**Kick-off: track geometry measuring frame for locomotive bogies**

An integrator equips one railway's locomotives so that ordinary trains survey the track while they work. He wants a measuring frame that hangs from the bogie, and will calibrate each one over his own track jig. Expect 12 a year.

**Measuring.** Track is 1,520 mm gauge, with rail centres 1,595 mm apart. Record both flanks and the top of each railhead, over a band of at least 180 mm, every 25 mm or closer at 160 km/h. Record the frame's own motion too. The vehicle supplies distance pulses.

**Bogie.** Each side has a lug with a vertical front face and holes for M20 at 746 and 796 mm from the track's centre, 1,226 mm above the rail. A 40 mm headed pin (ISO 2341 B) lies 857 mm out and 1,266 mm up. If the bolts fail, the frame must not fall.

**Room.** At most 2,550 mm wide and 350 mm along the track, without the vehicle's plugs. Nothing may hang lower than 100 mm above the rail at any setting. At least ±35 mm of height must be adjustable with a spanner as wheels wear. Mass: 220 kg at most.

**Loads.** EN 13749: exceptional 20 g down, 10 g across, 3 g along; fatigue ±6, ±5 and ±2.5 g, ten million times each. EN 61373 category 2: 30 g shock.

**Environment.** −40 to +40 °C, measuring through frost down to −25 °C. Instruments sealed to IP67.

**Supply and safety.** 24 V DC, 180 W. Either of two vehicle stop loops must end any emission that can harm eyes.

**Service.** Change a failed sensor beside the track without recalibrating, and a scratched window without opening a sealed housing.

**Cost.** Aim for €25,000 each without sensors, with tooling spread over the first 24.

We have machining, fabrication, painting and electronics assembly in house, and regular suppliers for castings, forgings, mouldings, extrusions, sheet work, heat treatment and rubber.

## Design

**1. What the bogie does to the frame**

I budget 105 kg for the beam and all it carries. Down: 105 × (20 + 1) × 9.81 = 21.6 kN. Across: 10.3 kN. Along: 3.1 kN. The uprights add about 56 kg, so the height joints carry 161 × 21 × 9.81 = 33 kN. A sensing head of some 5.6 kg sees about 1,650 N in the 30 g shock. Fatigue will govern the welds, and stiffness the tube sizes.

**2. Seeing both flanks of a rail**

One head above each rail sees the top but not the vertical flanks. I use two per rail, 195 mm to each side and 238 mm above the rail top. The line to the rail then leans atan(195/238) = 39°; I set 40°.

Each head throws a laser line square to the rail, and a camera views it at 22°. The 45° fan is 2 × 280 × tan 22.5° = 232 mm wide at the rail. A 12 mm lens on an 8.8 mm wide sensor covers 8.8 × 306 / 12 = 224 mm. At 2,000 profiles a second, 44.4 m/s gives one every 22 mm. Facing lasers are 450 and 405 nm, with matching filters, so each camera sees only its own line.

**3. One beam as the common reference**

Separate brackets on each side of the bogie would be lighter, but the bogie's flexing would enter the gauge reading. One beam carries all four heads and the inertial unit.

It is S355 tube, 100 × 100 × 5 and 2,272 mm long. An 80 × 80 × 5 tube saves about 7 kg and has half the stiffness (I = 1.4 against 2.9 million mm⁴, square corners). Aluminium of the same section deflects three times as far. With 21.6 kN spread evenly, the weakest section, through a 50 mm access hole and a cable hole, sees about 46 MPa before local concentration.

**4. Seats without a long mill**

Welding moves the seats. Milling them on a 2.3 m weldment means long-bed machine time for every frame. Instead, two turned posts locate the beam on one master jig, and five 2 mm beds of filled epoxy are cast against it at once: four for heads, one for the central box. The cost aim decides this, since one jig serves every frame.

M10 bolts over a head's bed take 35 N·m, about 17.5 kN each: 70 kN / 5,900 mm² = 12 MPa on the resin.

**5. Portal and feet**

The uprights are 80 × 80 × 8 tube. At 1 g along, each carries 515 N on a 611 mm lever below its clamp plate: FL³/3EI = 0.10 mm. A 60 × 60 × 8 tube would move over 2.5 times as far.

Welding the uprights to the beam would put the whole portal on the master jig. I bolt them, by four M16 a side. Each upright stops 51 mm above the beam so that a cable can enter through a bellows. A gusset and a 20 mm web carry the load round it to a 15 mm foot. The pad below is 96 mm wide, so that it loads mainly the tube's side walls. Its inboard end forks round the bellows into two tapered horns.

An 80 × 40 × 3 tie bar closes the portal against sling forces when it is off the bogie. Shims from 0.5 to 4 mm take up its end gaps.

**6. Hanging on, and following wheel wear**

Each 20 mm ear plate has a closed-in notch for the bogie's pin and a hole for one M20. A 20 mm flange behind it takes the second M20 and has the same notch. Bolted to act as one 40 mm plate, the pair has a quarter of the bending stress of the ear alone; round the pin, where no bolts join the two, it has half.

Stacked packers would give height in steps and need the frame unloaded. I use a slotted leg with ±40 mm of travel.

- Moving: two M12 screws carry about 790 N each, needing 0.2 × 12 mm × 790 N = 1.9 N·m.
- Holding: four M16 a side at about 100 kN and friction 0.4 give 160 kN, against 16.5 kN. The clamped faces keep their zinc silicate primer and get no paint.
- Plumb: two dowels 100 mm apart in height, with 0.1 mm play after priming, allow 0.06°.

**7. Aiming and exchanging a head**

A 15 mm hanger plate shifts ±10 mm by an M8 screw. Four M10 hold about 70 kN × 0.2 = 14 kN; the 30 g shock across, on 8.2 kg of head and hanger, needs 2.4 kN. Its twist is at most 2.4 kN × 134 mm = 322 N·m, against 14 kN × 44 mm = 616 N·m. How much preload the resin's creep leaves has to be tested. An aluminium trunnion tilts ±3°. Four M8 hold about 4 × 15 kN × 0.14 × 29.5 mm = 248 N·m; the shock acting 20 mm off the axis needs 33 N·m.

The shock bends the hanger's 84 × 15 neck: 1,650 N × 174 mm / 3,150 mm³ = 91 MPa.

The head sits on the trunnion by two dowels and four M8, reached through holes in the hanger. It comes off while shift and tilt stay clamped.

**8. Keeping the optics dry, warm and aligned**

One housing serves all four places. At 48 a year a casting needs a pattern, sealing against porosity and most of the same machining, so I mill it from aluminium block.

The optical plate hangs on three tabs between thin blades, so it can grow with heat without slipping. Each head has a 10 W heater and two 8 W windows. A wearing pane covers each window and is changed from outside.

**9. Power, stop loops and cables**

Four heads take 4 × 33 W, the lasers 10 W and the rest 17 W: 159 W, or about 177 W through a 90 % converter. Two force-guided relays in series cut the laser supply; each obeys one stop loop.

Six 12 mm cables run inside the beam in acetal combs to the junction box. Outside run the four head jumpers, with a plug at each end, and a short link between the boxes. Keys keep head, trunk and signal plugs out of each other's sockets.

**10. Making**

- Plates: laser-cut S355, most of them edge-broken and welded in jigs. At 12 a year this needs no forming tools.
- Beam, uprights, tie bar and brackets: stress-relieved at 580 °C; the toes at the loaded pads, gussets and brackets are ground.
- Stainless risers: turned, welded on after that heat.
- Heads and boxes: aluminium, milled, sawn or laser-cut; housings anodised, boxes painted.
- Bought: lasers, cameras, lenses, windows, inertial unit, converter, switch, connectors.

**11. Assembly**

1. Weld the beam, cast its beds, ream through the jig.
2. Screw in the combs and wired sockets; bolt on the uprights over their bellows.
3. Draw the cables, press them into the combs, fit the junction box, plug the access holes.
4. Fit central box, tie bar, jack pins, brackets with ears, jack screws.
5. Align the optics on the bench, close the heads, hang and plug them.
6. Close lids and end caps; calibrate.
7. Lift by M12 eyes in the uprights' top caps, push in the bogie's pins, bolt up, set the height.

**12. Check against the brief**

- Gauge, bogie holes and pins: met on nominal sizes, with heads centred on 1,595 mm, holes 746 and 796 mm out and 1,226 mm up, and 42 mm notches 857 mm out. The notch rests on the pin, so the bogie's tolerances must be compared with the 1 mm of play in the 22 mm hole.
- Both flanks and the top of each railhead: to be tested on the track jig.
- Band: met by calculation, 224 mm at mid height and about 200 mm at the lowest setting, against 180 mm. Interval: met, 22 mm against 25 mm.
- Frame motion and distance: met, by the inertial unit and an odometer input.
- Width: met, 2,291 of 2,550 mm. Along the track: met, 306 of 350 mm.
- Clearance: met, 152 mm at mid setting and 112 mm at the lowest, against 100 mm.
- Height setting: met, ±40 mm by spanner, against ±35 mm.
- Mass: to be checked. 105 + 56 + 49 kg for ears and brackets comes to 210 kg. The thicker brackets called for below must fit into the 10 kg left to 220 kg; weigh the first one.
- Exceptional loads: to be tested. I estimate 168 MPa at the bracket's weld, against a yield of 345 MPa.
- Fatigue: missed, and the main risk. For 2.5 g along I estimate ±51 MPa at that weld, where a ground, stress-relieved toe bears about ±52; that leaves 1 MPa for 5 g across and 6 g up and down. I left out corner ribs, since they would bring more weld ends and obstruct bolts and washers. A crack there would drop the frame in spite of the pins, so before release the bracket's leg and flange must be thickened until all directions together stay below what the toe bears. The stress from all directions has to be worked out first, and the thickness from it; the model doesn't have the thicker plates.
- 30 g shock: to be tested. The foot pad's thin horns are doubtful and need their stress worked out, then strain gauges.
- Catching on the pins: to be tested. The downward load alone would give about 90 MPa in the ear, but the frame's weight hangs some 100 mm behind it and bends it too. Where the frame can't swing free, this would add up to 21.6 kN × 100 mm / 4,667 mm³ = 463 MPa in the ear alone, above the yield. The flange therefore backs the ear round the pin as well, and the two share the bending at 231 MPa each. Even if one of them takes the whole downward load, it sees 231 + 90 = 321 MPa, against 345. At 220 kg that becomes 336 MPa, too close for an estimate: lever and sharing must be worked out before release, and both plates thickened round the pin if they fall short.
- −40 to +40 °C: to be tested. The lasers are rated to 60 °C and I expect them to reach that near 46 °C ambient. The resin bed under the box is also loaded in shear when hot, which has still to be calculated.
- Frost at −25 °C: to be tested; the heaters are sized for −29 °C. There is no hood or air jet, so panes need wiping. Nobody can do that on a moving train; if they don't stay clear, one of the two must be added.
- IP67: to be tested on heads and boxes. The beam is only splash-proof and drains.
- 180 W: to be tested. The sum of 177 W assumes the converter's efficiency and leaves out the warning lamp. If the full sum passes 180 W, the heaters must take turns.
- Stop loops: to be tested.
- Head exchange without recalibrating: to be tested for repeatability, as is that of the inertial unit on its two dowels. Pane change from outside: met, by four M3 screws, while the window behind keeps its own seals. Some covers and screws are awkward to reach; any that a tool can't get at on the first frame must be moved.
- Cost: not costed. Prices, and the tooling's share over 24 frames, are needed to compare it with €25,000. Cast beds, laser-cut plate, stock tube and one head housing for four places serve it.

design.py (build123d, millimetres) builds the pieces and their assembly, and ends with product, the parts list, where each made piece names the folder of its shop programs. Its other words: bodies: what moves as one, the first standing still; joins: how the copies of a body hold; joints: a tree, each at 0 in the pose drawn; stops: copies that meet at the end of a range; couples: gears, screws, belts and cables; cables: drawn only; order: each copy with the way it comes from, and how far; show: about six seconds of the product at work; stands: false if it is held, hung or bolted down; mounted: what a wall, door or bench holds; part_of: the larger machine; carries: the load of its use; yearly: how many are made in a year; spec: the ratings, loads, sizes and flows of such a product; drives: what moves each axis. Part 1 of 4:

FILE: design.py
"""Track geometry measuring frame for a locomotive bogie: a steel portal, a beam, four laser profile heads and an inertial unit.
X runs along the track, Y across it, and Z up from the lower ends of the hangers."""

import math

from build123d import *


# Track and settings
RAIL_CENTRES, RAIL_Z = 1595, -152
HEAD_OFFSET, HEAD_Z, HEAD_TILT = 195, 86, 40  # a head's axis beside its rail, its height, and its lean from plumb
HEIGHT_RANGE, SHIFT_RANGE, TILT_RANGE = 40, 10, 3  # to each side
SIDES = (-1, 1)
HEADS = [(side * RAIL_CENTRES / 2 + k * HEAD_OFFSET, -k * HEAD_TILT) for side in SIDES for k in SIDES]

# Threads (ISO 261) and clearance holes (ISO 273)
PITCH = {3: 0.5, 4: 0.7, 5: 0.8, 6: 1, 8: 1.25, 10: 1.5, 12: 1.75, 16: 2, 20: 2.5}
CORE = {3: 2.5, 4: 3.3, 5: 4.2, 6: 5, 8: 6.8, 10: 8.5, 12: 10.2, 16: 14, 20: 17.5}
CLEAR = {3: 3.4, 4: 4.5, 5: 5.5, 6: 6.6, 8: 9, 10: 11, 12: 13.5, 16: 17.5}
FINE = 1.5  # pitch of cable entry threads, EN 60423
DRILL_POINT = 140
LEAD_IN, GLUE_GAP = 0.5, 0.15
PRESS, SLIP, DOWEL_FLOAT = 0.03, 0.03, 1  # a dowel is pressed into one piece; the piece that comes off has one hole and one slot

# Steel plate
SHEET, THIN, PLATE, THICK = 4, 10, 15, 20
SHELF_T, HANGER_PAD_T, TIE_PAD_T, FOOT_T, HEAD_PLATE_T, GUSSET_T = 10, 8, 12, 15, 15, 12
BED_T, BED_ROOM = 2, 1  # the instruments' seats are cast in resin, all in one setting, since no mill takes the beam

# Beam
BEAM, BEAM_R, BEAM_L, BEAM_Z = 100, 12, 2272, 220
BEAM_WALL = 5
BEAM_TOP, BEAM_FACE = BEAM_Z + BEAM / 2, BEAM / 2
BEAM_FLOOR, BEAM_ROOF = (BEAM_Z + side * (BEAM_FACE - BEAM_WALL) for side in SIDES)
ACCESS_D, ACCESS_PITCH = 50, 64  # plugged holes behind each comb and under the junction box
DRAIN_D, DRAIN_YS = 8, (-1080, 0, 1080)
COMB_YS, COMB_PITCH, COMB_SCREW_X, COMB_THREAD = (-760, -405, -100, 150, 405, 760), 16, 30, 5  # combs on the beam's floor hold the cables
COMB_L, COMB_H, COMB_T, COMB_AXIS, COMB_NECK, COMB_MOUTH, COMB_FLARE = 74, 20, 12, 11, 4, 11, 14  # a cable's jacket snaps through the mouth
CAP_H, CAP_LEG, CAP_BEND, CAP_PLAY = 104, 55, 5, 0.4
CAP_SCREW_Y, CAP_SCREW_ZS = 1108, (-26, 0, 26)
END_SEAL_T, END_SEAL_W, END_GAP = 8, 96, 5.5  # foam, squeezed by a third
CAP_Y = BEAM_L / 2 + END_GAP + SHEET
EYE_Y = 1116  # these eyes lift the beam alone, by plumb slings from a spreader
POST_Y, POST_D, POST_TIP_D, POST_H = 938, 42, 24, 102
POST_SHOULDER, POST_NECK = 62, 86
POST_SPIGOT_D, POST_TAP = 12, (8, 12, 16)
STUB_L, STUB_PLAY = 5, 0.2  # the spigots that place posts and risers for welding
RISER_X, RISER_D = 18, 32  # each carries the socket for a head's cable
RISER_SPIGOT_D, RISER_TAP = 28, 11
OUTER_RISER_Y, OUTER_RISER_H, INNER_RISER_Y, INNER_RISER_H = 888, 12, 465, 30
BREATHER_Y, BREATHER_D, BREATHER_H, BREATHER_THREAD = -538, 20, 72, 12
LUG_Y, LUG_Z, LUG_W, LUG_H, LUG_DROP = -424, 196, 44, 56, 8

# Uprights, feet and tie bar
UPRIGHT, UPRIGHT_R, UPRIGHT_Y, UPRIGHT_Z0, UPRIGHT_TOP = 80, 12, 600, 321, 1029  # hot-finished tube, EN 10210
UPRIGHT_WALL, UPRIGHT_CAP, BOTTOM_CAP_T = 8, 72, 8
UPRIGHT_OUT, UPRIGHT_IN, UPRIGHT_Z1 = UPRIGHT_Y + UPRIGHT / 2, UPRIGHT_Y - UPRIGHT / 2, UPRIGHT_TOP - PLATE
LIFTING_THREAD = 12  # in the top caps, above the centre of mass: the whole frame is lifted here, by two DIN 580 eye bolts
DUCT_Y, DUCT_D, CAP_DRAINS = 586, 25, [(side * 24, 22) for side in SIDES]  # the trunk's way into the beam, and the upright's drains beside it
HATCH_Z, HATCH_D, HATCH_PITCH, SOCKET_PLATE, SOCKET_RISE = 950, 45, (50, 54), (66, 70, 6), 8  # the wired socket goes in on its plate
HATCH_PAD_T, HATCH_REBATE_D, HATCH_TAP = 12, 56, (5, 7.5, 9.5)  # a seal-welded pad with a gasket and blind threads
BELLOWS_D, BELLOWS_WAIST = 50, 40
FOOT_Y, FOOT_L, FOOT_W, FOOT_PAD_END, FOOT_PAD_W = 740, 248, 84, 860, 96  # the pad is welded to the beam's corners, and loads its side walls
HORN_Y, HORN_W, HORN_T, HORN_GAP = 500, 12, 2, 62  # it forks round the bellows, and runs out in two tapered horns
FOOT_BOLT_X, FOOT_BOLT_YS = -10, (-72, -24, 24, 72)
FOOT_Z, FOOT_TOP = BEAM_TOP + THIN, BEAM_TOP + THIN + FOOT_T
WEB_Y, WEB_H = UPRIGHT_OUT - THICK, UPRIGHT_Z0 - FOOT_TOP  # carries the upright's outer wall down to the foot, square to the gusset
GUSSET_X, GUSSET_L, GUSSET_H, GUSSET_TOP, GUSSET_TOE, GUSSET_R = 16, 212, 226, 22, 8, 400
TIE_H, TIE_Z = 80, 976
TIE_W, TIE_WALL, TIE_R, TIE_FLANGE_T = 40, 3, 6, 8
TIE_PAD_W, TIE_PAD_H, TIE_BOLT_PITCH = 122, 92, (96, 58)
SHIM_T = 2  # picked from 0.5 to 4 mm at assembly, to fill the gap that welding leaves
TIE_L = 2 * (UPRIGHT_IN - TIE_PAD_T - SHIM_T - TIE_FLANGE_T)

# Height setting and ears
HEAD_PLATE_W, HEAD_PLATE_H, HEAD_PLATE_Z, HEAD_PLATE_R = 162, 200, 931, 14
TAIL_L, TAIL_W, TAIL_R, TAIL_TIP_W, TAIL_TIP_T = 130, 92, 25, 16, 4  # the head plate runs out down the upright, narrower and thinner
HEIGHT_BOLT_PITCH, HEIGHT_WASHER = (114, 50), (40, 17, 6)  # DIN 7349 washers bridge the slots
HEIGHT_SLOT_L = HEIGHT_BOLT_PITCH[1] + 2 * HEIGHT_RANGE + 16  # its ends meet the M16 shanks
PLUMB_X, PLUMB_PITCH, PLUMB_D, PLUMB_SEAT, PLUMB_GROOVE = 26, 100, 10, 11, 8  # two dowels in grooves keep the frame plumb
PLUMB_PLAY = 0.2  # the primer takes half of it
JACK_THREAD, JACK_L, JACK_OUT, JACK_LUG_Z, JACK_LUG = 12, 140, 20, 1000, (36, 34, PLATE)  # the frame hangs on two jack screws while it is set
JACK_PIN_D, JACK_PIN_PLAY, JACK_PIN_SEAT, JACK_PIN_END, JACK_PIN_ROOM = 20, 0.05, 14, 12, 2
JACK_COLLAR_D, JACK_COLLAR_T, JACK_FLOAT = 28, 2, 0.5  # its collar lies loose behind the bracket's leg
JACK_CHANNEL = JACK_COLLAR_T + 2 * JACK_FLOAT
NUT_PLAY = 0.1  # between a setting screw's lug and the lock nut that keeps the screw in it
EAR_X = 108
LEG_Y, LEG_FRONT = UPRIGHT_OUT + HEAD_PLATE_T, EAR_X - THICK
JACK_Y = LEG_Y + PLATE + JACK_OUT
BRACKET_Y0, BRACKET_Y1, LEG_H = 646, 804, 206
FLANGE_KNEE, FLANGE_WAIST, FLANGE_WINDOW, FLANGE_WINDOW_Z = 1010, 950, (110, 36), 905  # the flange backs the ear up to its top, round the bogie's pin
EAR_BOLT_Y, EAR_BOLT_PITCH = 742, 80
EAR_IN, EAR_OUT, EAR_HEEL, EAR_NECK, EAR_SHOULDER_Y = 672, 948, 808, 836, 730
EAR_TOP, EAR_KNEE, EAR_SHOULDER, EAR_SLOPE_TOP, EAR_SLOPE_FOOT, EAR_R = 1218, 985, 1110, 1092, 1018, 32
NOTCH_W, NOTCH_LIP, NOTCH_FLOOR = 42, 1134, 1078  # hooks over the bogie's 40 mm pin, ISO 2341 B, which catches the frame if the bolts fail
EAR_HOLE_Y, EAR_HOLE_Z, EAR_HOLE_D = 796, 1074, 22  # an M20 bolt clamps ear and flange to the bogie's lug behind them
BOGIE_THREAD, BOGIE_PITCH = 20, 50  # a second M20 comes through that lug into the flange

# Hangers: the shift and tilt settings
HANGER_W, HANGER_R = 84, 16
HANGER_TOP_W, HANGER_TOP_H, HANGER_BOLT_PITCH = 148, 70, (80, 36)
HANGER_PAD_W, HANGER_PAD_H, HANGER_PAD_R = 120, 66, 20
GUIDE_PITCH, GUIDE_D, GUIDE_PLAY = 96, 8, 0.08  # with room for the hanger's zinc flake
SHIFT_THREAD, SHIFT_L, SHIFT_LUG_Y, SHIFT_LUG = 8, 50, 96, (24, 28, 8)  # the shift screw lies in line with the dowels, on the rail's side
HANGER_RISE, HANGER_X = BEAM_Z - HEAD_Z, -BEAM_FACE - HANGER_PAD_T - BED_T
SHIFT_X = HANGER_X - PLATE / 2
TRUNNION_D, TRUNNION_L = 78, 50
SPIGOT_D, SPIGOT_L, SPIGOT_PLAY, SEAT_CIRCLE = 30, 13, 0.06, 56
TILT_CIRCLES = (SEAT_CIRCLE, 62)  # two bolts on each, so that a head won't take its lean on a hanger with the wrong face out
SEAT_COUNTERBORE, SEAT_TAP, SEAT_DOWEL_D, DOWEL_DEPTH = (15, 30), (8, 17, 20), 6, 10
SEAT_ACCESS_D = 16  # the seat screws come out through the hanger, and the tilt stays set
HEAD_X = HANGER_X + TRUNNION_L

# Head: X from the trunnion's face, Y across, and the laser fires along -Z
HEAD_L, HEAD_W, HEAD_FRONT, HEAD_BACK, HEAD_BEVEL = 232, 124, -48, 50, 34
RIB_PITCH, RIB_GAP, RIB_DEPTH, RIB_COUNT = 12, 6, 4, 18
RECESS_X0, RECESS_X1, RECESS_DEPTH = 20, 170, 4
INDICATOR_X, SOCKET_X, DESICCANT_XS = 42, 80, (118, 150)
SOCKET_THREAD, PLUG_THREAD = 25, 20
COVER_T, COVER_SCREW_XS, COVER_SCREW_Y, COVER_TAP = 12, (14, 82, 150, 218), 57, (4, 11, 13)
ROOM_X0, ROOM_X1, ROOM_R, ROOM_W, ROOM_TOP = 24, 217, 13, 64, 40
LEDGE_W, LEDGE_END, LEDGE_Z, LEDGE_TAP = 94, 11, -18, (4, 7.5, 9.5)
GROOVE_LAND, GROOVE_W, GROOVE_DEPTH, CORD = 4, 3, 2, 2.5  # O-ring groove, ISO 3601
RIM_Z, RECESS_Z, ROOM_X = HEAD_FRONT + COVER_T, HEAD_BACK - RECESS_DEPTH, (ROOM_X0 + ROOM_X1) / 2
BACK_W = HEAD_W - 2 * HEAD_BEVEL * math.tan(math.radians(HEAD_TILT))

# Optics
LASER_X = 182
LASER_D, LASER_L, LASER_Z = 19, 55, -28
COLLAR_D, COLLAR_T, COLLAR_TAIL_D, COLLAR_DOWEL = 27, 4, 10, (-15, 0)  # stops the laser and clocks its fan
VIEW_ANGLE, LENS_Z = 22, -24  # the camera's axis meets the laser's plane on the rail head
LENS_X = LASER_X - (math.hypot(HEAD_OFFSET, HEAD_Z - RAIL_Z) + LENS_Z) * math.tan(math.radians(VIEW_ANGLE))
FILTER_L, FILTER_THREAD, LENS_L, LENS_D = 4, 25.5, 26, 28
LENS_BORE, LENS_GLASS, FILTER_BORE, FILTER_GLASS = 16, (18, 22), 21, (23, 2)
C_MOUNT, C_MOUNT_PITCH, C_MOUNT_L = 25.4, 25.4 / 32, 4  # C-mount, 1 inch x 32
CAMERA, CAMERA_L, CAMERA_HOLES, CAMERA_DOWELS = 29, 24, ((-10, 7), (10, 7), (0, 19)), ((-10, 18), (10, 18))
PROFILER_SIZE, PROFILER_PITCH = (54, 42, 9), (46, 34)  # the camera's processor, under the driver board
WINDOW_XS, WINDOW_D, WINDOW_T, APERTURE_D = (76, LASER_X), 50, 3, 43
WINDOW_SEAT_D, WINDOW_SEAL_D, WINDOW_SEAL_T, WINDOW_SQUEEZE = 50.6, 50, 3, 0.6  # thick seals keep the window's warmth from the cover
PANE_D, PANE_T = 42, 4.2  # a wearing pane clings to each window, takes its warmth, and is changed from outside
PANE_SEAT = WINDOW_SEAL_T - WINDOW_SQUEEZE  # level with the pane's face, so that one seal lies on both and covers the gap round the pane
RETAINER_D, RETAINER_BORE, RETAINER_T, RETAINER_CIRCLE, RETAINER_TAP = 67, 36, 2.5, 59, (3, 6.3, 7.5)
INNER_RETAINER_TURN = 45  # its screws miss those of the outer one
WINDOW_SEAT = WINDOW_T + 2 * (WINDOW_SEAL_T - WINDOW_SQUEEZE)
WINDOW_Z = RIM_Z - (WINDOW_SEAT + WINDOW_T) / 2
BENCH_X0, BENCH_X1, BENCH_W, BENCH_T, BENCH_R = 28, 216, 91, 6, 12  # the optical plate
INSULATOR_D, INSULATOR_T = 9, 2  # washers that keep the heater's warmth in the optical plate
BENCH_TOP = LEDGE_Z - INSULATOR_T
# The plate is screwed and dowelled to the housing at three tabs, each between two blades along its edge: it grows with its warmth, and neither slips nor bows
TAB_X, TAB_L, TAB_W, TAB_SCREW, TAB_DOWEL = 76, 18, 10, (-4, 5.5), (5, 5.5)
BLADE_L, BLADE_T, BLADE_SLOT = 24, 2, 3
OPTICS_DOWEL_D, OPTICS_DOWEL_L, OPTICS_DOWEL_SEAT = 3, 12, 7
LENS_HOLE_X, LENS_HOLE_D, LASER_HOLE_D, LEAD_HOLE, LEAD_HOLE_D = 67, 34, 21, (98, 26), 8
CLAMP_BACK, CLAMP_FRONT, CLAMP_W, CLAMP_H, CLAMP_SLIT = 21, 22, 35, 20, 2
CLAMP_FEET, CLAMP_DOWELS = ([(-15, side * y) for side in SIDES] for y in (6.5, 13.5))
CLAMP_SCREW_X, CLAMP_COUNTERBORE = 15.5, (8, 7)
BRACKET_X0, BRACKET_L, BRACKET_H, BRACKET_T = 35, 58, 50, 12
BRACKET_FEET, BRACKET_DOWELS = ([(x, 0) for x in xs] for xs in ((14, 44), (5, 53)))
BRACKET_Y = -(CAMERA + BRACKET_T) / 2
FOOT_TAP = (4, 7, 9)
DRIVER_X, DRIVER_SIZE, DRIVER_PITCH, BOARD_T, LOW_STANDOFF, HIGH_STANDOFF = 131, (56, 60), (47, 51), 1.6, 6, 15
DRIVER_PLUGS = {"in": (-22, 0), "camera": (-6, -24), "heater": (-13, 24), "windows": (-4, 24), "laser": (8, 24)}
HEATER_X, HEATER_SIZE = 129, (34, 56)  # under the optical plate, between the windows
WINDOW_SOCKET_Y, WINDOW_SOCKET = 37, (18, 12, 6)  # under the optical plate, in reach with the cover ajar

# Shelf and central box
SHELF_BACK, SHELF_W = 32, 280
SHELF_WINDOW_X, SHELF_WINDOW = 50, (120, 180, 20)  # under the box, open to below
JUNCTION_PAD_FRONT, JUNCTION_PAD_L = 44, 256
BEARER_Y, BEARER_L, BEARER_H = 126, 56, 50
BOX_X, BOX, BOX_R, BOX_WALL_H, BOX_LID_T, BOX_BEVEL = 35, 200, 8, 146, 15, 6
BOX_BASE_W, BOX_BASE_T = 264, 19
BOX_WALL, BOX_SCREW_PITCH, BOX_TAP = 12, 110, (4, 12.5, 14.5)
BOX_BOLT_XS, BOX_BOLT_Y, BOX_DOWEL_X, BOX_DOWEL_D = (-50, 86), 116, -22, 8
LID_COUNTERBORE, BASE_COUNTERBORE = (8, 6), (8, 10)
GASKET_T, GASKET_PLAY, REBATE_W, REBATE_DEPTH = 3, 0.2, 4, 2.4  # gaskets lie in rebates inside the screws, and the joints close on metal
GROOVE_PLAY = 0.6  # beside a gasket in a closed groove, for it to spread into
SCREW_EDGE = 5
LINK_X, LINK_Z, LINK_THREAD = 0, 404, 20
SERVICE_X, SERVICE_Z, SERVICE_THREAD = 108, 424, 16
IMU_X, IMU_FLANGE, IMU_BODY, IMU_PITCH, IMU_TAP = -33, (100, 120, 10), (94, 84, 74), (80, 104), (5, 11.5, 14)
PROCESSOR_X, PROCESSOR_SIZE, PROCESSOR_PITCH, STANDOFF_TAP = 53, (60, 110), (51, 101), (3, 7, 8.5)
PROCESSOR_PLUGS = {"link": (12, -26), "inertial": (-8, 8), "service": (10, 46)}
JUNCTION_PAD_T, SHELF_TOP = SHELF_T + BED_T, BEAM_TOP + SHELF_T + BED_T
BOX_FLOOR = SHELF_TOP + BOX_BASE_T
BOX_LID_Z = BOX_FLOOR + BOX_WALL_H
BOX_REBATE = BOX - 2 * (BOX_WALL - REBATE_W)

# Junction box: X across the track, Y up, Z from its open rear face to the front
JUNCTION_Y, JUNCTION_X, JUNCTION_L, JUNCTION_H, JUNCTION_DEPTH, JUNCTION_BEVEL = -280, -25, 196, 155, 73, (43, 68)
JUNCTION_FOOT, JUNCTION_FOOT_T, JUNCTION_R, JUNCTION_EDGE_R = 26, 10, 11, 5
JUNCTION_WALL, JUNCTION_ROOM, JUNCTION_COVER_T, JUNCTION_COVER_LIFT = 12, 62, 10, 0.5
JUNCTION_BOLTS = [(side * 116, z) for side in SIDES for z in (12, 44)]
JUNCTION_SCREWS = ([(side * x, y) for side in SIDES for x, y in ((86, SCREW_EDGE), (JUNCTION_L / 2 - SCREW_EDGE, JUNCTION_H / 2))]
                   + [(x, JUNCTION_H - SCREW_EDGE) for x in (-48, 16, 80)])
VENT_Y, VENT_Z, VENT_THREAD, VENT_STUD = 42, 20, 12, 10
ENTRY_X, ENTRY_PITCH, ENTRY_D, ENTRY_ROOF_D = -4, 27, 14, 18  # six cables come up from the beam through the box's floor
ENTRY_GASKET, ENTRY_SEAT = (22, 11, 10), (25, 8)  # the box's bolts squeeze a rubber ring onto each cable and onto the pad
ENTRY_SLEEVE_D = 16  # a polyamide sleeve keeps each cable off the edges of roof and pad
ENTRIES = [(ENTRY_X, (k - 2.5) * ENTRY_PITCH) for k in range(6)]
ENTRY_Z = SHELF_TOP - (ENTRY_GASKET[2] - ENTRY_SEAT[1]) / 2

# On the junction box's front wall, seen through the open rear: the plugs and fuses are in reach with the cover off
JUNCTION_FLOOR = Plane((0, 0, JUNCTION_ROOM), (-1, 0, 0), (0, 0, -1))
POWER_Y, POWER_SIZE, POWER_PITCH = 47, (160, 64), (151, 55)
POWER_PLUGS = {"switch": (56, 25), "converter in": (13, 24.5), "converter out": (-70, 10), "link": (-46, 25)}
FIELD_PLUGS = [(x, -21) for x in (63, 42, 13, -19, -42, -63)]  # one over each entry
CONVERTER_AT, CONVERTER_SIZE, CONVERTER_PITCH = (-46, 111), (61, 58, 13), (50.8, 48.3)  # half brick
SWITCH_AT, SWITCH_SIZE, SWITCH_PITCH = (19, 109), (60, 50, 13), (52, 42)
UNIT_FLANGE_T = 4

# Stone guard
GUARD_Y0, GUARD_Y1, GUARD_Z0, GUARD_KNEE, GUARD_WAIST = -382, -160, 193, 370, 343
GUARD_STEP_Y, GUARD_STEP_Z, GUARD_BEVEL_Y, GUARD_HORN_Y, GUARD_TOP, GUARD_R = -262, 438, -340, -226, 478, 260

# Cables and connectors
CABLE_D, LINK_D, WIRE_D, THIN_WIRE_D = 12, 8, 1.6, 1.2
THIN_GRIP, THICK_GRIP, REDUCER_GRIP = 0.25, 0.5, 0.9  # by which rubber is larger than its seat, on the radius: about a sixth of its wall
PLUG_SEAT, PLUG_L = 7, 65  # M23 hybrid connector
GLAND_D, GLAND_TL, GLAND_AF, GLAND_H, GLAND_HEX, GLAND_NECK, GLAND_SEAL, GLAND_BORE = 20, 7, 24, 24, 5.8, 20.5, 16.9, 13.8
SOCKET_TAIL_D, SOCKET_TAIL_L, ELBOW_X, ELBOW_L = 20, 16, 40, 28  # the socket's tail, and the angled cable clamp that screws onto it
HEAD_CODING, TRUNK_CODING, SIGNAL_CODING = 170, 80, 120  # from a socket's main key to its second: no plug fits another kind of socket

CAP_SCREW = {3: (5.5, 2.5), 4: (7, 3), 5: (8.5, 4), 6: (10, 5), 8: (13, 6), 10: (16, 8)}  # ISO 4762: head, key
BUTTON_SCREW = {3: (5.7, 1.65, 2), 5: (9.5, 2.75, 3), 6: (10.5, 3.3, 4)}  # ISO 7380: head, its height, key
HEXAGON = {8: (13, 5.3, 6.8, 9.2), 12: (18, 7.5, 10.8, 14.4)}  # ISO 4017 and ISO 7040: flats, head, the nut's hexagon, the nut
FLANGE_BOLT = {8: (13, 8.1, 18, 1.2), 10: (15, 9.2, 22.3, 1.5), 12: (16, 11.5, 26.6, 1.8), 16: (21, 14.4, 35, 2.4)}  # DIN 6921: flats, height, flange, its edge

UP, DOWN = (Align.CENTER, Align.CENTER, Align.MIN), (Align.CENTER, Align.CENTER, Align.MAX)
X, Y, Z = Vector(1, 0, 0), Vector(0, 1, 0), Vector(0, 0, 1)


# Patterns and outlines


def at(origin, x_dir=X, z_dir=Z):
    return Location(Plane(origin, x_dir, z_dir))


def corners(pitch, centre=(0, 0)):
    return [(centre[0] + i * pitch[0] / 2, centre[1] + j * pitch[1] / 2) for i in SIDES for j in SIDES]


def circle_of(d, count, start=0, centre=(0, 0)):
    turns = [math.radians(start + 360 * k / count) for k in range(count)]
    return [(centre[0] + d / 2 * math.cos(a), centre[1] + d / 2 * math.sin(a)) for a in turns]


def outline(points):
    """A face through corners (x, y, radius)."""
    with BuildSketch() as sketch:
        Polygon(*[p[:2] for p in points], align=None)
        for x, y, radius in points:
            if radius:
                fillet(sketch.vertices().sort_by_distance((x, y, 0))[0], radius)
    return sketch.sketch


def junction_outline(inset=0, radius=JUNCTION_EDGE_R):
    """The junction box seen from the front, without its feet."""
    half, (run, rise) = JUNCTION_L / 2, JUNCTION_BEVEL
    lean = math.atan2(run, rise)
    knee = JUNCTION_H - rise - inset * math.tan(lean / 2)
    brow = run - half + inset * math.tan(math.pi / 4 - lean / 2)
    points = [(inset - half, inset), (half - inset, inset), (half - inset, JUNCTION_H - inset), (brow, JUNCTION_H - inset), (inset - half, knee)]
    return [(x, y, radius) for x, y in points]


def junction_with_feet():
    half, tip = JUNCTION_L / 2, JUNCTION_L / 2 + JUNCTION_FOOT
    foot = [(tip, 0, 0), (tip, JUNCTION_FOOT_T, 2), (half, JUNCTION_FOOT_T, JUNCTION_R)]
    return foot + junction_outline()[2:] + [(-x, y, r) for x, y, r in reversed(foot)]


def junction_rebate(play=0):
    return junction_outline(JUNCTION_WALL - REBATE_W + play, JUNCTION_R + REBATE_W - play)


def camera_place():
    """In the head: the middle of the filter's front, with Z back along the line of sight."""
    return Location((LENS_X, 0, LENS_Z), (0, -VIEW_ANGLE, 0))


def on_camera(points):
    """In the head: points on the side of the camera that lies on its bracket."""
    return [(camera_place() * Pos(x, -CAMERA / 2, FILTER_L + LENS_L + z)).position for x, z in points]


def on_tabs(*points):
    """In the head: points of each of the optical plate's tabs, given along the edge and in from it."""
    return [tuple((tab * Pos(*point)).position)[:2] for tab in TABS for point in points]


def shifted(points, x, y):
    return [(x + u, y + v) for u, v in points]


def both_sides(half):
    """The corners of an outline that is symmetric about Y."""
    return half + [(-x, y, r) for x, y, r in reversed(half)]


def tilt_slot(circle, turn):
    """The middle line of a tilt slot, whose ends meet the M8 shank."""
    half = TILT_RANGE - math.degrees((CLEAR[8] - 8) / circle)
    return Edge.make_circle(circle / 2, start_angle=-half, end_angle=half).rotate(Axis.Z, HEAD_TILT + turn)


TILT_PLACES = [(TILT_CIRCLES[k % 2], 90 * k) for k in range(4)]
TILT_BOLTS = [circle_of(circle, 1, turn)[0] for circle, turn in TILT_PLACES]
SEAT_SCREWS, SEAT_DOWELS, SEAT_ACCESS = circle_of(SEAT_CIRCLE, 4, 45), circle_of(SEAT_CIRCLE, 2), circle_of(SEAT_CIRCLE, 4, 45 + HEAD_TILT)
GUIDE_DOWELS, PLUMB_DOWELS = circle_of(GUIDE_PITCH, 2), [(side * PLUMB_X, side * PLUMB_PITCH / 2) for side in SIDES]
COVER_SCREWS = [(x, side * COVER_SCREW_Y) for x in COVER_SCREW_XS for side in SIDES]
INNER_RETAINER_SCREWS, OUTER_RETAINER_SCREWS = ([p for x in WINDOW_XS for p in circle_of(RETAINER_CIRCLE, 4, turn, (x, 0))] for turn in (INNER_RETAINER_TURN, 0))
RIB_XS = [HEAD_L / 2 + (k - (RIB_COUNT - 1) / 2) * RIB_PITCH for k in range(RIB_COUNT)]
BACK_PORTS = [(INDICATOR_X, PLUG_THREAD), (SOCKET_X, SOCKET_THREAD), *[(x, PLUG_THREAD) for x in DESICCANT_XS]]
TABS = [Location((x, y, 0), turn) for x, y, turn in ((TAB_X, -BENCH_W / 2, 0), (TAB_X, BENCH_W / 2, 180), (BENCH_X1, 0, 90))]
TAB_SLOT = [((TAB_L + BLADE_SLOT) / 2, TAB_W + BLADE_SLOT / 2), ((TAB_L + BLADE_SLOT) / 2, BLADE_T + BLADE_SLOT / 2), ((TAB_L - BLADE_SLOT) / 2 + BLADE_L, BLADE_T + BLADE_SLOT / 2)]
TAB_SLOT = [(-u, v) for u, v in reversed(TAB_SLOT)] + TAB_SLOT
BENCH_SCREWS, BENCH_DOWELS = on_tabs(TAB_SCREW), on_tabs(TAB_DOWEL)
OPTICS_FEET = shifted(CLAMP_FEET, LASER_X, 0) + shifted(BRACKET_FEET, BRACKET_X0, BRACKET_Y)
OPTICS_DOWELS = [shifted(CLAMP_DOWELS, LASER_X, 0), shifted(BRACKET_DOWELS, BRACKET_X0, BRACKET_Y)]
DRIVER_POSTS, PROFILER_SCREWS = (corners(pitch, (DRIVER_X, 0)) for pitch in (DRIVER_PITCH, PROFILER_PITCH))
BRACKET_HOLES, BRACKET_PINS = ([(p.X - BRACKET_X0, p.Z - BENCH_TOP) for p in on_camera(points)] for points in (CAMERA_HOLES, CAMERA_DOWELS))
EAR_BOLTS = [(EAR_BOLT_Y + i * EAR_BOLT_PITCH / 2, j * EAR_BOLT_PITCH) for i in SIDES for j in (-1, 0, 1)]
EAR_HOOK = [(EAR_OUT, EAR_TOP, EAR_R), (EAR_NECK, EAR_TOP, EAR_R), (EAR_NECK, NOTCH_LIP, 3), (EAR_NECK + NOTCH_W, NOTCH_LIP, 10),
            (EAR_NECK + NOTCH_W, NOTCH_FLOOR, 20), (EAR_NECK, NOTCH_FLOOR, 20), (EAR_NECK, EAR_SHOULDER, 6),
            (EAR_SHOULDER_Y, EAR_SHOULDER, 3), (EAR_SHOULDER_Y, EAR_SLOPE_TOP, 20)]  # ear and flange share this edge round the bogie's pin
BOX_SCREWS = corners((BOX - 2 * SCREW_EDGE, BOX_SCREW_PITCH)) + corners((BOX_SCREW_PITCH, BOX - 2 * SCREW_EDGE))
BOX_BOLTS = [(x, side * BOX_BOLT_Y) for x in BOX_BOLT_XS for side in SIDES]
BOX_DOWELS = [(BOX_DOWEL_X, side * BOX_BOLT_Y) for side in SIDES]
IMU_DOWELS = [(IMU_X, side * IMU_PITCH[1] / 2) for side in SIDES]
JUNCTION_FEET = [(JUNCTION_X + z, x) for x, z in JUNCTION_BOLTS]
JUNCTION_BASE = Plane((0, 0, -JUNCTION_X), (0, 0, 1), (0, 1, 0))  # the box's underside, with the frame's X and Y
POWER_POSTS = corners(POWER_PITCH, (0, POWER_Y)) + [(0, POWER_Y + side * POWER_PITCH[1] / 2) for side in SIDES]
UNIT_SCREWS = corners(CONVERTER_PITCH, CONVERTER_AT) + corners(SWITCH_PITCH, SWITCH_AT)
RISERS = [(side * y, h) for y, h in ((OUTER_RISER_Y, OUTER_RISER_H), (INNER_RISER_Y, INNER_RISER_H)) for side in SIDES]
GUIDE_SLOT_L, SHIFT_SLOT_L = GUIDE_D + 2 * SHIFT_RANGE, CLEAR[10] + 2 * SHIFT_RANGE
HANGER_OUTLINE = both_sides([(HANGER_W / 2, -HEAD_Z, HANGER_R), (HANGER_W / 2, HANGER_RISE - HANGER_TOP_H / 2, 10),
                             (HANGER_TOP_W / 2, HANGER_RISE - HANGER_TOP_H / 2, 6), (HANGER_TOP_W / 2, HANGER_RISE + HANGER_TOP_H / 2, 6)])
ACCESS_YS = [JUNCTION_Y + side * ACCESS_PITCH / 2 for side in SIDES]
COMB_SCREWS = [(side * COMB_SCREW_X, y) for y in COMB_YS for side in SIDES]

# The beam's holes by wall: (x or z from the axis, y, diameter, thread pitch or 0)
BEAM_TOP_HOLES = (
    [(FOOT_BOLT_X, side * FOOT_Y + y, 16, PITCH[16]) for side in SIDES for y in FOOT_BOLT_YS]
    + [(RISER_X, y, RISER_SPIGOT_D, 0) for y, _ in RISERS]
    + [(RISER_X, BREATHER_Y, BREATHER_THREAD, FINE)]
    + [(0, side * y, d, 0) for side in SIDES for y, d in ((DUCT_Y, DUCT_D), (POST_Y, POST_SPIGOT_D))]
    + [(0, side * EYE_Y, 8, PITCH[8]) for side in SIDES]
    + [(BOX_X + x, y, 10, PITCH[10]) for x, y in BOX_BOLTS if BOX_X + x < BEAM_FACE]
    + [(x, JUNCTION_Y + y, ENTRY_ROOF_D, 0) for x, y in ENTRIES])
BEAM_BOTTOM_HOLES = [(0, y, d, 0) for d, ys in ((ACCESS_D, ACCESS_YS), (DRAIN_D, DRAIN_YS)) for y in ys] + [(x, y, CLEAR[COMB_THREAD], 0) for x, y in COMB_SCREWS]
CAP_HOLES = [(z, side * CAP_SCREW_Y, 6, PITCH[6]) for side in SIDES for z in CAP_SCREW_ZS]
BEAM_REAR_HOLES = CAP_HOLES + [(z, y, 10, PITCH[10]) for head_y, _ in HEADS for y, z in corners(HANGER_BOLT_PITCH, (head_y, 0))] + [(0, y, ACCESS_D, 0) for y in COMB_YS]
BEAM_FRONT_HOLES = CAP_HOLES + [(LUG_Z - BEAM_Z, LUG_Y, 8, PITCH[8])]


# Features, cut at the current locations along their -Z


def hole(d, depth):
    Cylinder(d / 2, depth, align=DOWN, mode=Mode.SUBTRACT)


def blind_hole(d, depth, core, drilled):
    """Threaded or reamed to d over depth, and drilled on to the drill's point."""
    point = core / 2 / math.tan(math.radians(DRILL_POINT / 2))
    with BuildPart(mode=Mode.PRIVATE) as tool:
        with BuildSketch(Plane.XZ):
            Polygon((0, 0), (0, -drilled - point), (core / 2, -drilled), (core / 2, -depth), (d / 2, -depth), (d / 2, 0), align=None)
        revolve(axis=Axis.Z)
    add(tool.part, mode=Mode.SUBTRACT)


def tapped(m, depth, drilled):
    blind_hole(m, depth, CORE[m], drilled)


def dowel_hole(d, depth):
    blind_hole(d, depth, round(d) - 0.2, depth + 1)


def dowel_slot(plane, dowels, d):
    """The face of the slot for the second of two dowels; it points at the first."""
    (x0, y0), (x1, y1) = dowels
    with BuildSketch(plane, mode=Mode.PRIVATE) as slot, Locations((x1, y1)):
        SlotCenterToCenter(DOWEL_FLOAT, d + SLIP, rotation=math.degrees(math.atan2(y1 - y0, x1 - x0)))
    return slot.sketch


def counterbored(m, counterbore, through):
    hole(CLEAR[m], through)
    hole(*counterbore)


def taper(width, root, tip):
    """Thins a plate on z = 0 toward its end, from the root's (y, thickness) to the tip's."""
    extrude(Plane.YZ * outline([(*root, 0), (tip[0], root[1], 0), (*tip, 0)]), amount=width / 2, both=True, mode=Mode.SUBTRACT)


def on(plane, points):
    return Locations(*[plane.location * Pos(x, y) for x, y in points])


def drilled_plate(width, height, thickness, radius, *patterns):
    """A plate on z = 0 with through holes: each pattern is (diameter, points)."""
    with BuildPart() as plate:
        with BuildSketch():
            RectangleRounded(width, height, radius)
            for d, points in patterns:
                with Locations(*points):
                    Circle(d / 2, mode=Mode.SUBTRACT)
        extrude(amount=thickness)
    return plate.part


def hollow_section(width, height, wall, radius):
    with BuildSketch() as section:
        RectangleRounded(width, height, radius)
        if radius > wall:
            RectangleRounded(width - 2 * wall, height - 2 * wall, radius - wall, mode=Mode.SUBTRACT)
        else:
            Rectangle(width - 2 * wall, height - 2 * wall, mode=Mode.SUBTRACT)
    return section.sketch


def turned(*profile):
    """A solid of revolution about Z through (radius, z)."""
    with BuildPart(mode=Mode.PRIVATE) as solid:
        with BuildSketch(Plane.XZ):
            Polygon(*profile, align=None)
        revolve(axis=Axis.Z)
    return solid.part


def hexagon(flats, z0, z1, mode=Mode.ADD):
    with BuildSketch(Plane.XY.offset(z0), mode=Mode.PRIVATE) as section:
        RegularPolygon(flats / 2, 6, major_radius=False)
    extrude(section.sketch, amount=z1 - z0, dir=Z, mode=mode)


# The beam and what is welded to it


def make_beam():
    with BuildPart() as beam:
        extrude(Plane.XZ * hollow_section(BEAM, BEAM, BEAM_WALL, BEAM_R), amount=BEAM_L / 2, both=True)
        for side, holes in zip(SIDES, (BEAM_BOTTOM_HOLES, BEAM_TOP_HOLES)):
            for x, y, d, _ in holes:
                with Locations(at((x, y, side * BEAM_FACE), X, side * Z)):
                    hole(d, 2 * BEAM_WALL)
        for side, holes in zip(SIDES, (BEAM_REAR_HOLES, BEAM_FRONT_HOLES)):
            for z, y, d, _ in holes:
                with Locations(at((side * BEAM_FACE, y, z), Y, side * X)):
                    hole(d, 2 * BEAM_WALL)
    return beam.part


def make_foot_pad():
    """About the foot's middle, with Y outboard."""
    half, gap, root, tip = FOOT_PAD_W / 2, HORN_GAP / 2, DUCT_Y - FOOT_Y, HORN_Y - FOOT_Y
    with BuildPart() as pad:
        with BuildSketch():
            add(outline(both_sides([(gap, root, 0), (half - HORN_W, tip, 2), (half, tip, 2), (half, FOOT_PAD_END - FOOT_Y, 10)])))
            with Locations((0, root)):
                Circle(gap, mode=Mode.SUBTRACT)
        extrude(amount=THIN)
        taper(FOOT_PAD_W, (root, THIN), (tip, HORN_T))
        with on(Plane.XY.offset(THIN), [(-FOOT_BOLT_X, y) for y in FOOT_BOLT_YS]):
            hole(16, THIN)
    return pad.part


def make_far_foot_pad():
    return mirror(make_foot_pad(), Plane.YZ)


def make_hanger_pad():
    return drilled_plate(HANGER_PAD_W, HANGER_PAD_H, HANGER_PAD_T, HANGER_PAD_R, (10, corners(HANGER_BOLT_PITCH)), (GUIDE_D - PRESS, GUIDE_DOWELS))


def make_hanger_bed():
    return drilled_plate(HANGER_PAD_W, HANGER_PAD_H, BED_T, HANGER_PAD_R, (10 + BED_ROOM, corners(HANGER_BOLT_PITCH)), (GUIDE_D + BED_ROOM, GUIDE_DOWELS))


def make_lug(size, bore, out):
    """Welded on along its X axis; a setting screw turns in it."""
    width, reach, thickness = size
    with BuildPart() as lug:
        with BuildSketch():
            add(outline([(-width / 2, 0, 0), (width / 2, 0, 0), (width / 2, reach, width / 3), (-width / 2, reach, width / 3)]))
            with Locations((0, out)):
                Circle(bore / 2, mode=Mode.SUBTRACT)
        extrude(amount=thickness)
    return lug.part


def make_shift_lug():
    return make_lug(SHIFT_LUG, SHIFT_THREAD + 2, -BEAM_FACE - SHIFT_X)


def shelf_layer(thickness, bolt_hole, dowel_hole_d):
    front, half = BOX_X + BOX / 2, SHELF_W / 2
    with BuildPart() as layer:
        with BuildSketch():
            add(outline([(-SHELF_BACK, -half, 6), (front, -half, 10), (front, half, 10), (-SHELF_BACK, half, 6)]))
            with Locations((SHELF_WINDOW_X, 0)):
                RectangleRounded(*SHELF_WINDOW, mode=Mode.SUBTRACT)
        extrude(amount=thickness)
        for d, points in ((bolt_hole, BOX_BOLTS), (dowel_hole_d, BOX_DOWELS)):
            with on(Plane((BOX_X, 0, thickness)), points):
                hole(d, thickness)
    return layer.part


def make_box_shelf():
    return shelf_layer(SHELF_T, 10, BOX_DOWEL_D - PRESS)


def make_shelf_bed():
    return shelf_layer(BED_T, 10 + BED_ROOM, BOX_DOWEL_D + BED_ROOM)


def make_junction_pad():
    with BuildPart() as pad:
        with BuildSketch(), Locations(((JUNCTION_PAD_FRONT - SHELF_BACK) / 2, 0)):
            RectangleRounded(JUNCTION_PAD_FRONT + SHELF_BACK, JUNCTION_PAD_L, 6)
        extrude(amount=JUNCTION_PAD_T)
        for d, points in ((6, JUNCTION_FEET), (ENTRY_SLEEVE_D + GLUE_GAP, ENTRIES)):
            with on(Plane.XY.offset(JUNCTION_PAD_T), points):
                hole(d, JUNCTION_PAD_T)
    return pad.part


def make_box_bearer():
    cope = BEAM_R  # clears the tube's corner and the shelf's weld
    with BuildPart() as bearer:
        with BuildSketch():
            add(outline([(0, -BEARER_H, 0), (BEARER_L, -BEARER_H, 6), (BEARER_L, 0, 0), (cope / 2, 0, 0), (0, -cope / 2, 0)]))
        extrude(amount=PLATE)
    return bearer.part


def make_stone_guard():
    with BuildPart() as guard:
        with BuildSketch(), Locations((-GUARD_Y0, -GUARD_Z0)):
            with BuildSketch(mode=Mode.PRIVATE) as shape:
                with BuildLine():
                    Polyline((GUARD_HORN_Y, GUARD_TOP), (GUARD_STEP_Y, GUARD_TOP), (GUARD_STEP_Y, GUARD_STEP_Z), (GUARD_BEVEL_Y, GUARD_STEP_Z),
                             (GUARD_Y0, GUARD_KNEE), (GUARD_Y0, GUARD_Z0), (GUARD_Y1, GUARD_Z0), (GUARD_Y1, GUARD_WAIST))
                    RadiusArc((GUARD_Y1, GUARD_WAIST), (GUARD_HORN_Y, GUARD_TOP), GUARD_R)
                make_face()
                fillet(shape.vertices(), SHEET)
            add(shape.sketch)
        extrude(amount=SHEET)
    return guard.part


def make_earth_lug():
    return drilled_plate(LUG_W, LUG_H, THIN, 12, (8, [(0, LUG_DROP)]))


def make_datum_post():
    r, tip, spigot = POST_D / 2, POST_TIP_D / 2, (POST_SPIGOT_D - STUB_PLAY) / 2
    with BuildPart() as post:
        with BuildSketch(Plane.XZ):
            Polygon((0, -STUB_L), (spigot, -STUB_L), (spigot, 0), (r, 0), (r, POST_SHOULDER), (tip, POST_NECK), (tip, POST_H), (0, POST_H), align=None)
        revolve(axis=Axis.Z)
        chamfer(post.edges().group_by(Axis.Z)[0] + post.edges().group_by(Axis.Z)[-1], 1)
        with Locations((0, 0, POST_H)):  # for the calibration target
            tapped(*POST_TAP)
    return post.part


def make_end_cap():
    inside = BEAM + 2 * CAP_PLAY
    with BuildPart() as cap:
        with BuildSketch(Plane.XZ):
            for grow, mode in ((SHEET, Mode.ADD), (0, Mode.SUBTRACT)):
                half, bend = inside / 2 + grow, CAP_BEND + grow
                add(outline([(-half, SHEET - grow, bend), (half, SHEET - grow, bend), (half, CAP_LEG, 0), (-half, CAP_LEG, 0)]), mode=mode)
        extrude(amount=CAP_H / 2, both=True)
        with on(Plane.YZ.offset(BEAM), [(y, CAP_Y - CAP_SCREW_Y) for y in CAP_SCREW_ZS]):
            hole(CLEAR[6], 2 * BEAM)
    return cap.part


def make_end_seal():
    with BuildPart() as seal:
        with BuildSketch():
            RectangleRounded(END_SEAL_W, BEAM, BEAM_R - BEAM_WALL)
        extrude(amount=END_SEAL_T)
    return seal.part


def make_riser(height):
    with BuildPart() as riser:
        Cylinder(RISER_D / 2, height, align=UP)
        Cylinder((RISER_SPIGOT_D - STUB_PLAY) / 2, STUB_L, align=DOWN)
        chamfer(riser.edges().group_by(Axis.Z)[0] + riser.edges().group_by(Axis.Z)[-1], LEAD_IN)
        with Locations((0, 0, height)):
            hole(SOCKET_THREAD, RISER_TAP)
            hole(SOCKET_THREAD - FINE, height + STUB_L)
    return riser.part


def make_outer_riser():
    return make_riser(OUTER_RISER_H)


def make_inner_riser():
    return make_riser(INNER_RISER_H)


def make_cable_comb():
    """Stands on its X axis; the cables run along Z."""
    mouth = both_sides([(COMB_MOUTH / 2, 0, 0), (COMB_MOUTH / 2, COMB_NECK, 0), (COMB_FLARE / 2, COMB_H - COMB_AXIS, 0)])
    with BuildPart() as comb:
        with BuildSketch():
            RectangleRounded(COMB_L, COMB_H, 2, align=(Align.CENTER, Align.MIN))
            with Locations((0, COMB_AXIS)), GridLocations(COMB_PITCH, 0, 3, 1):
                Circle(CABLE_D / 2, mode=Mode.SUBTRACT)
                add(outline(mouth), mode=Mode.SUBTRACT)
        extrude(amount=COMB_T)
        with Locations(*[at((side * COMB_SCREW_X, 0, COMB_T / 2), X, -Y) for side in SIDES]):
            hole(COMB_THREAD, COMB_H)
    return comb.part


# Uprights, tie bar and brackets


def make_upright():
    with BuildPart() as upright:
        extrude(hollow_section(UPRIGHT, UPRIGHT, UPRIGHT_WALL, UPRIGHT_R), amount=UPRIGHT_Z1 - UPRIGHT_Z0)
        with Locations(at((-UPRIGHT / 2, 0, HATCH_Z - UPRIGHT_Z0), -Y, -X)):
            hole(HATCH_D, 2 * UPRIGHT_WALL)
    return upright.part

def make_hatch_pad():
    face = Plane.XY.offset(HATCH_PAD_T)
    with BuildPart() as pad:
        add(drilled_plate(*SOCKET_PLATE[:2], HATCH_PAD_T, 6, (HATCH_D, [(0, 0)])))
        with Locations(face):
            hole(HATCH_REBATE_D, REBATE_DEPTH)
        with on(face, corners(HATCH_PITCH)):
            tapped(*HATCH_TAP)
    return pad.part


def make_hatch_gasket():
    return make_ring(HATCH_REBATE_D - 2 * GROOVE_PLAY, HATCH_D + 2 * GROOVE_PLAY, GASKET_T)


def make_socket_plate():
    return drilled_plate(*SOCKET_PLATE, 6, (SOCKET_THREAD, [(0, SOCKET_RISE)]), (CLEAR[5], corners(HATCH_PITCH)))


def make_top_cap():
    return drilled_plate(UPRIGHT_CAP, UPRIGHT_CAP, PLATE, 6, (LIFTING_THREAD, [(0, 0)]))


def make_bottom_cap():
    """About the duct, with Y outboard to the foot's web."""
    half = UPRIGHT_CAP / 2
    inner, outer = UPRIGHT_Y - half - DUCT_Y, WEB_Y - DUCT_Y
    with BuildPart() as cap:
        with BuildSketch():
            add(outline([(-half, inner, 6), (half, inner, 6), (half, outer, 0), (-half, outer, 0)]))
            Circle(DUCT_D / 2, mode=Mode.SUBTRACT)
            with Locations(*CAP_DRAINS):
                Circle(DRAIN_D / 2, mode=Mode.SUBTRACT)
        extrude(amount=BOTTOM_CAP_T)
    return cap.part


def make_foot_web():
    with BuildPart() as web:
        Box(UPRIGHT_CAP, WEB_H, THICK, align=UP)
    return web.part


def make_gusset():
    with BuildPart() as gusset:
        with BuildSketch():
            with BuildLine():
                Polyline((GUSSET_TOP, GUSSET_H), (0, GUSSET_H), (0, 0), (GUSSET_L, 0), (GUSSET_L, GUSSET_TOE))
                RadiusArc((GUSSET_L, GUSSET_TOE), (GUSSET_TOP, GUSSET_H), GUSSET_R)
            make_face()
        extrude(amount=GUSSET_T)
    return gusset.part


def make_foot_plate():
    return drilled_plate(FOOT_W, FOOT_L, FOOT_T, 8, (CLEAR[16], [(FOOT_BOLT_X, y) for y in FOOT_BOLT_YS]))


def make_head_plate():
    face, half, top = Plane.XY.offset(HEAD_PLATE_T), HEAD_PLATE_W / 2, HEAD_PLATE_H / 2
    edge = [(TAIL_TIP_W / 2, -top - TAIL_L, 8), (TAIL_W / 2, -top, TAIL_R), (half, -top, HEAD_PLATE_R), (half, top, HEAD_PLATE_R)]
    with BuildPart() as plate:
        extrude(outline(both_sides(edge)), amount=HEAD_PLATE_T, dir=Z)
        taper(HEAD_PLATE_W, (-top, HEAD_PLATE_T), (-top - TAIL_L, TAIL_TIP_T))
        for d, depth, points in ((16, HEAD_PLATE_T, corners(HEIGHT_BOLT_PITCH)), (PLUMB_D - PRESS, PLUMB_SEAT, PLUMB_DOWELS), (JACK_PIN_D, HEAD_PLATE_T, [(0, 0)])):
            with on(face, points):
                hole(d, depth)
    return plate.part


def make_jack_pin():
    """The jack screw's nut, from the head plate's face through the bracket's leg. It swivels and floats in its greased seat, and so lines up with the screw."""
    nut, seat = PLATE + JACK_OUT, JACK_PIN_SEAT - JACK_FLOAT
    with BuildPart() as pin:
        with Locations((0, 0, -seat)):
            Cylinder((JACK_PIN_D - JACK_PIN_PLAY) / 2, seat + nut + JACK_PIN_END, align=UP)
        chamfer(pin.edges().filter_by(GeomType.CIRCLE), LEAD_IN)
        with Locations((0, 0, JACK_FLOAT)):
            Cylinder(JACK_COLLAR_D / 2, JACK_COLLAR_T, align=UP)
        with Locations(at((0, JACK_PIN_D, nut), X, Y)):
            hole(JACK_THREAD, 2 * JACK_PIN_D)
    return pin.part


def make_jack_lug():
    return make_lug(JACK_LUG, CLEAR[JACK_THREAD], JACK_OUT)


def make_tie_pad():
    return drilled_plate(TIE_PAD_W, TIE_PAD_H, TIE_PAD_T, 10, (10, corners(TIE_BOLT_PITCH)))


def make_tie_flange():
    return drilled_plate(TIE_PAD_W, TIE_PAD_H, TIE_FLANGE_T, 10, (CLEAR[10], corners(TIE_BOLT_PITCH)), (THIN, [(0, 0)]))  # the middle hole vents the tube


def make_tie_shim():
    return drilled_plate(TIE_PAD_W, TIE_PAD_H, SHIM_T, 10, (CLEAR[10], corners(TIE_BOLT_PITCH)))


def make_tie_bar():
    with BuildPart() as bar:
        extrude(Plane.XZ * hollow_section(TIE_W, TIE_H, TIE_WALL, TIE_R), amount=TIE_L / 2, both=True)
    return bar.part


def height_track(width, centre=(0, 0)):
    """In the bracket's leg: the way of a pin of the head plate."""
    with BuildSketch(mode=Mode.PRIVATE) as track, Locations(centre):
        SlotCenterToCenter(2 * (HEIGHT_RANGE + DOWEL_FLOAT), width, rotation=90)
    return track.sketch


def make_bracket_leg():
    back, half = -HEAD_PLATE_W / 2, LEG_H / 2
    with BuildPart() as leg:
        with BuildSketch():
            add(outline([(back, -half, HEAD_PLATE_R), (LEG_FRONT, -half, 0), (LEG_FRONT, half, 0), (back, half, HEAD_PLATE_R)]))
            with Locations(*circle_of(HEIGHT_BOLT_PITCH[0], 2)):
                SlotOverall(HEIGHT_SLOT_L, CLEAR[16], rotation=90, mode=Mode.SUBTRACT)
            SlotCenterToCenter(2 * HEIGHT_RANGE, JACK_PIN_D + 2 * JACK_PIN_ROOM, rotation=90, mode=Mode.SUBTRACT)
        extrude(amount=PLATE)
        for dowel in PLUMB_DOWELS:
            extrude(height_track(PLUMB_D + PLUMB_PLAY, dowel), amount=PLUMB_GROOVE, dir=Z, mode=Mode.SUBTRACT)
        extrude(height_track(JACK_COLLAR_D + JACK_PIN_ROOM), amount=JACK_CHANNEL, dir=Z, mode=Mode.SUBTRACT)
    return leg.part


def make_bracket_flange():
    """About the middle of the ear's bolts. Above the leg its edge follows the ear's."""
    bottom, top = (HEAD_PLATE_Z + side * LEG_H / 2 for side in SIDES)
    slope_foot = EAR_IN + (EAR_SHOULDER_Y - EAR_IN) * (top - EAR_SLOPE_FOOT) / (EAR_SLOPE_TOP - EAR_SLOPE_FOOT)
    edge = [(BRACKET_Y0, bottom, 5), (BRACKET_Y1, bottom, 20), (BRACKET_Y1, FLANGE_WAIST, 40), (EAR_OUT, FLANGE_KNEE, 20), *EAR_HOOK,
            (slope_foot, top, 40), (BRACKET_Y0, top, 5)]
    with BuildPart() as flange:
        with BuildSketch(), Locations((-EAR_BOLT_Y, -HEAD_PLATE_Z)):
            add(outline(edge))
            with Locations((EAR_BOLT_Y, FLANGE_WINDOW_Z)):
                SlotOverall(*FLANGE_WINDOW, rotation=90, mode=Mode.SUBTRACT)
            for y, d in ((EAR_HOLE_Y, EAR_HOLE_D), (EAR_HOLE_Y - BOGIE_PITCH, BOGIE_THREAD)):
                with Locations((y, EAR_HOLE_Z)):
                    Circle(d / 2, mode=Mode.SUBTRACT)
        extrude(amount=THICK)
        with on(Plane((-EAR_BOLT_Y, 0, THICK)), EAR_BOLTS):
            hole(CLEAR[12], THICK)
    return flange.part


def make_ear_plate():
    bottom = HEAD_PLATE_Z - LEG_H / 2
    edge = [(EAR_IN, bottom, 10), (EAR_HEEL, bottom, 20), (EAR_OUT, EAR_KNEE, 20), *EAR_HOOK, (EAR_IN, EAR_SLOPE_FOOT, 40)]
    with BuildPart() as ear:
        with BuildSketch():
            add(outline([(y - EAR_BOLT_Y, z - HEAD_PLATE_Z, r) for y, z, r in edge]))
            with Locations((EAR_HOLE_Y - EAR_BOLT_Y, EAR_HOLE_Z - HEAD_PLATE_Z)):
                Circle(EAR_HOLE_D / 2, mode=Mode.SUBTRACT)
        extrude(amount=THICK)
        with on(Plane((-EAR_BOLT_Y, 0, THICK)), EAR_BOLTS):
            hole(12, THICK)
    return ear.part


# Hanger and trunnion


def make_hanger():
    with BuildPart() as hanger:
        with BuildSketch():
            add(outline(HANGER_OUTLINE))
            with Locations(*corners(HANGER_BOLT_PITCH, (0, HANGER_RISE))):
                SlotOverall(SHIFT_SLOT_L, CLEAR[10], mode=Mode.SUBTRACT)
            with Locations(*shifted(GUIDE_DOWELS, 0, HANGER_RISE)):
                SlotOverall(GUIDE_SLOT_L, GUIDE_D + GUIDE_PLAY, mode=Mode.SUBTRACT)
            for circle, turn in TILT_PLACES:
                SlotArc(tilt_slot(circle, turn), CLEAR[8], mode=Mode.SUBTRACT)
            with Locations(*SEAT_ACCESS):
                Circle(SEAT_ACCESS_D / 2, mode=Mode.SUBTRACT)
        extrude(amount=PLATE)
        with Locations(at((HANGER_TOP_W / 2, HANGER_RISE, PLATE / 2), Y, X)):
            hole(SHIFT_THREAD, (HANGER_TOP_W - GUIDE_PITCH) / 2)
        r = SPIGOT_D / 2
        add(turned((0, 0), (r + LEAD_IN, 0), (r, LEAD_IN), (r, PLATE - LEAD_IN), (r + LEAD_IN, PLATE), (0, PLATE)), mode=Mode.SUBTRACT)
    return hanger.part


def make_trunnion():
    with BuildPart() as trunnion:
        Cylinder(TRUNNION_D / 2, TRUNNION_L, align=UP)
        Cylinder((SPIGOT_D - SPIGOT_PLAY) / 2, TRUNNION_L + SPIGOT_L, align=UP)
        chamfer([e for e in trunnion.edges().filter_by(GeomType.CIRCLE) if e.radius > SPIGOT_D or e.arc_center.Z > TRUNNION_L + 1], 1)
        with on(Plane.XY.offset(TRUNNION_L), SEAT_SCREWS):
            counterbored(8, SEAT_COUNTERBORE, TRUNNION_L)
        with on(Plane.XY.offset(TRUNNION_L), TILT_BOLTS):
            tapped(*SEAT_TAP)
        with on(Plane((0, 0, 0), X, -Z), SEAT_DOWELS):
            dowel_hole(SEAT_DOWEL_D - PRESS, DOWEL_DEPTH)
    return trunnion.part


# Head


def bevel_plane(side):
    """The ribbed bevel on that side, from the middle of its edge at the trunnion's end."""
    lean = math.radians(HEAD_TILT)
    return Plane((0, side * (HEAD_W + BACK_W) / 4, HEAD_BACK - HEAD_BEVEL / 2), X, (0, side * math.cos(lean), math.sin(lean)))
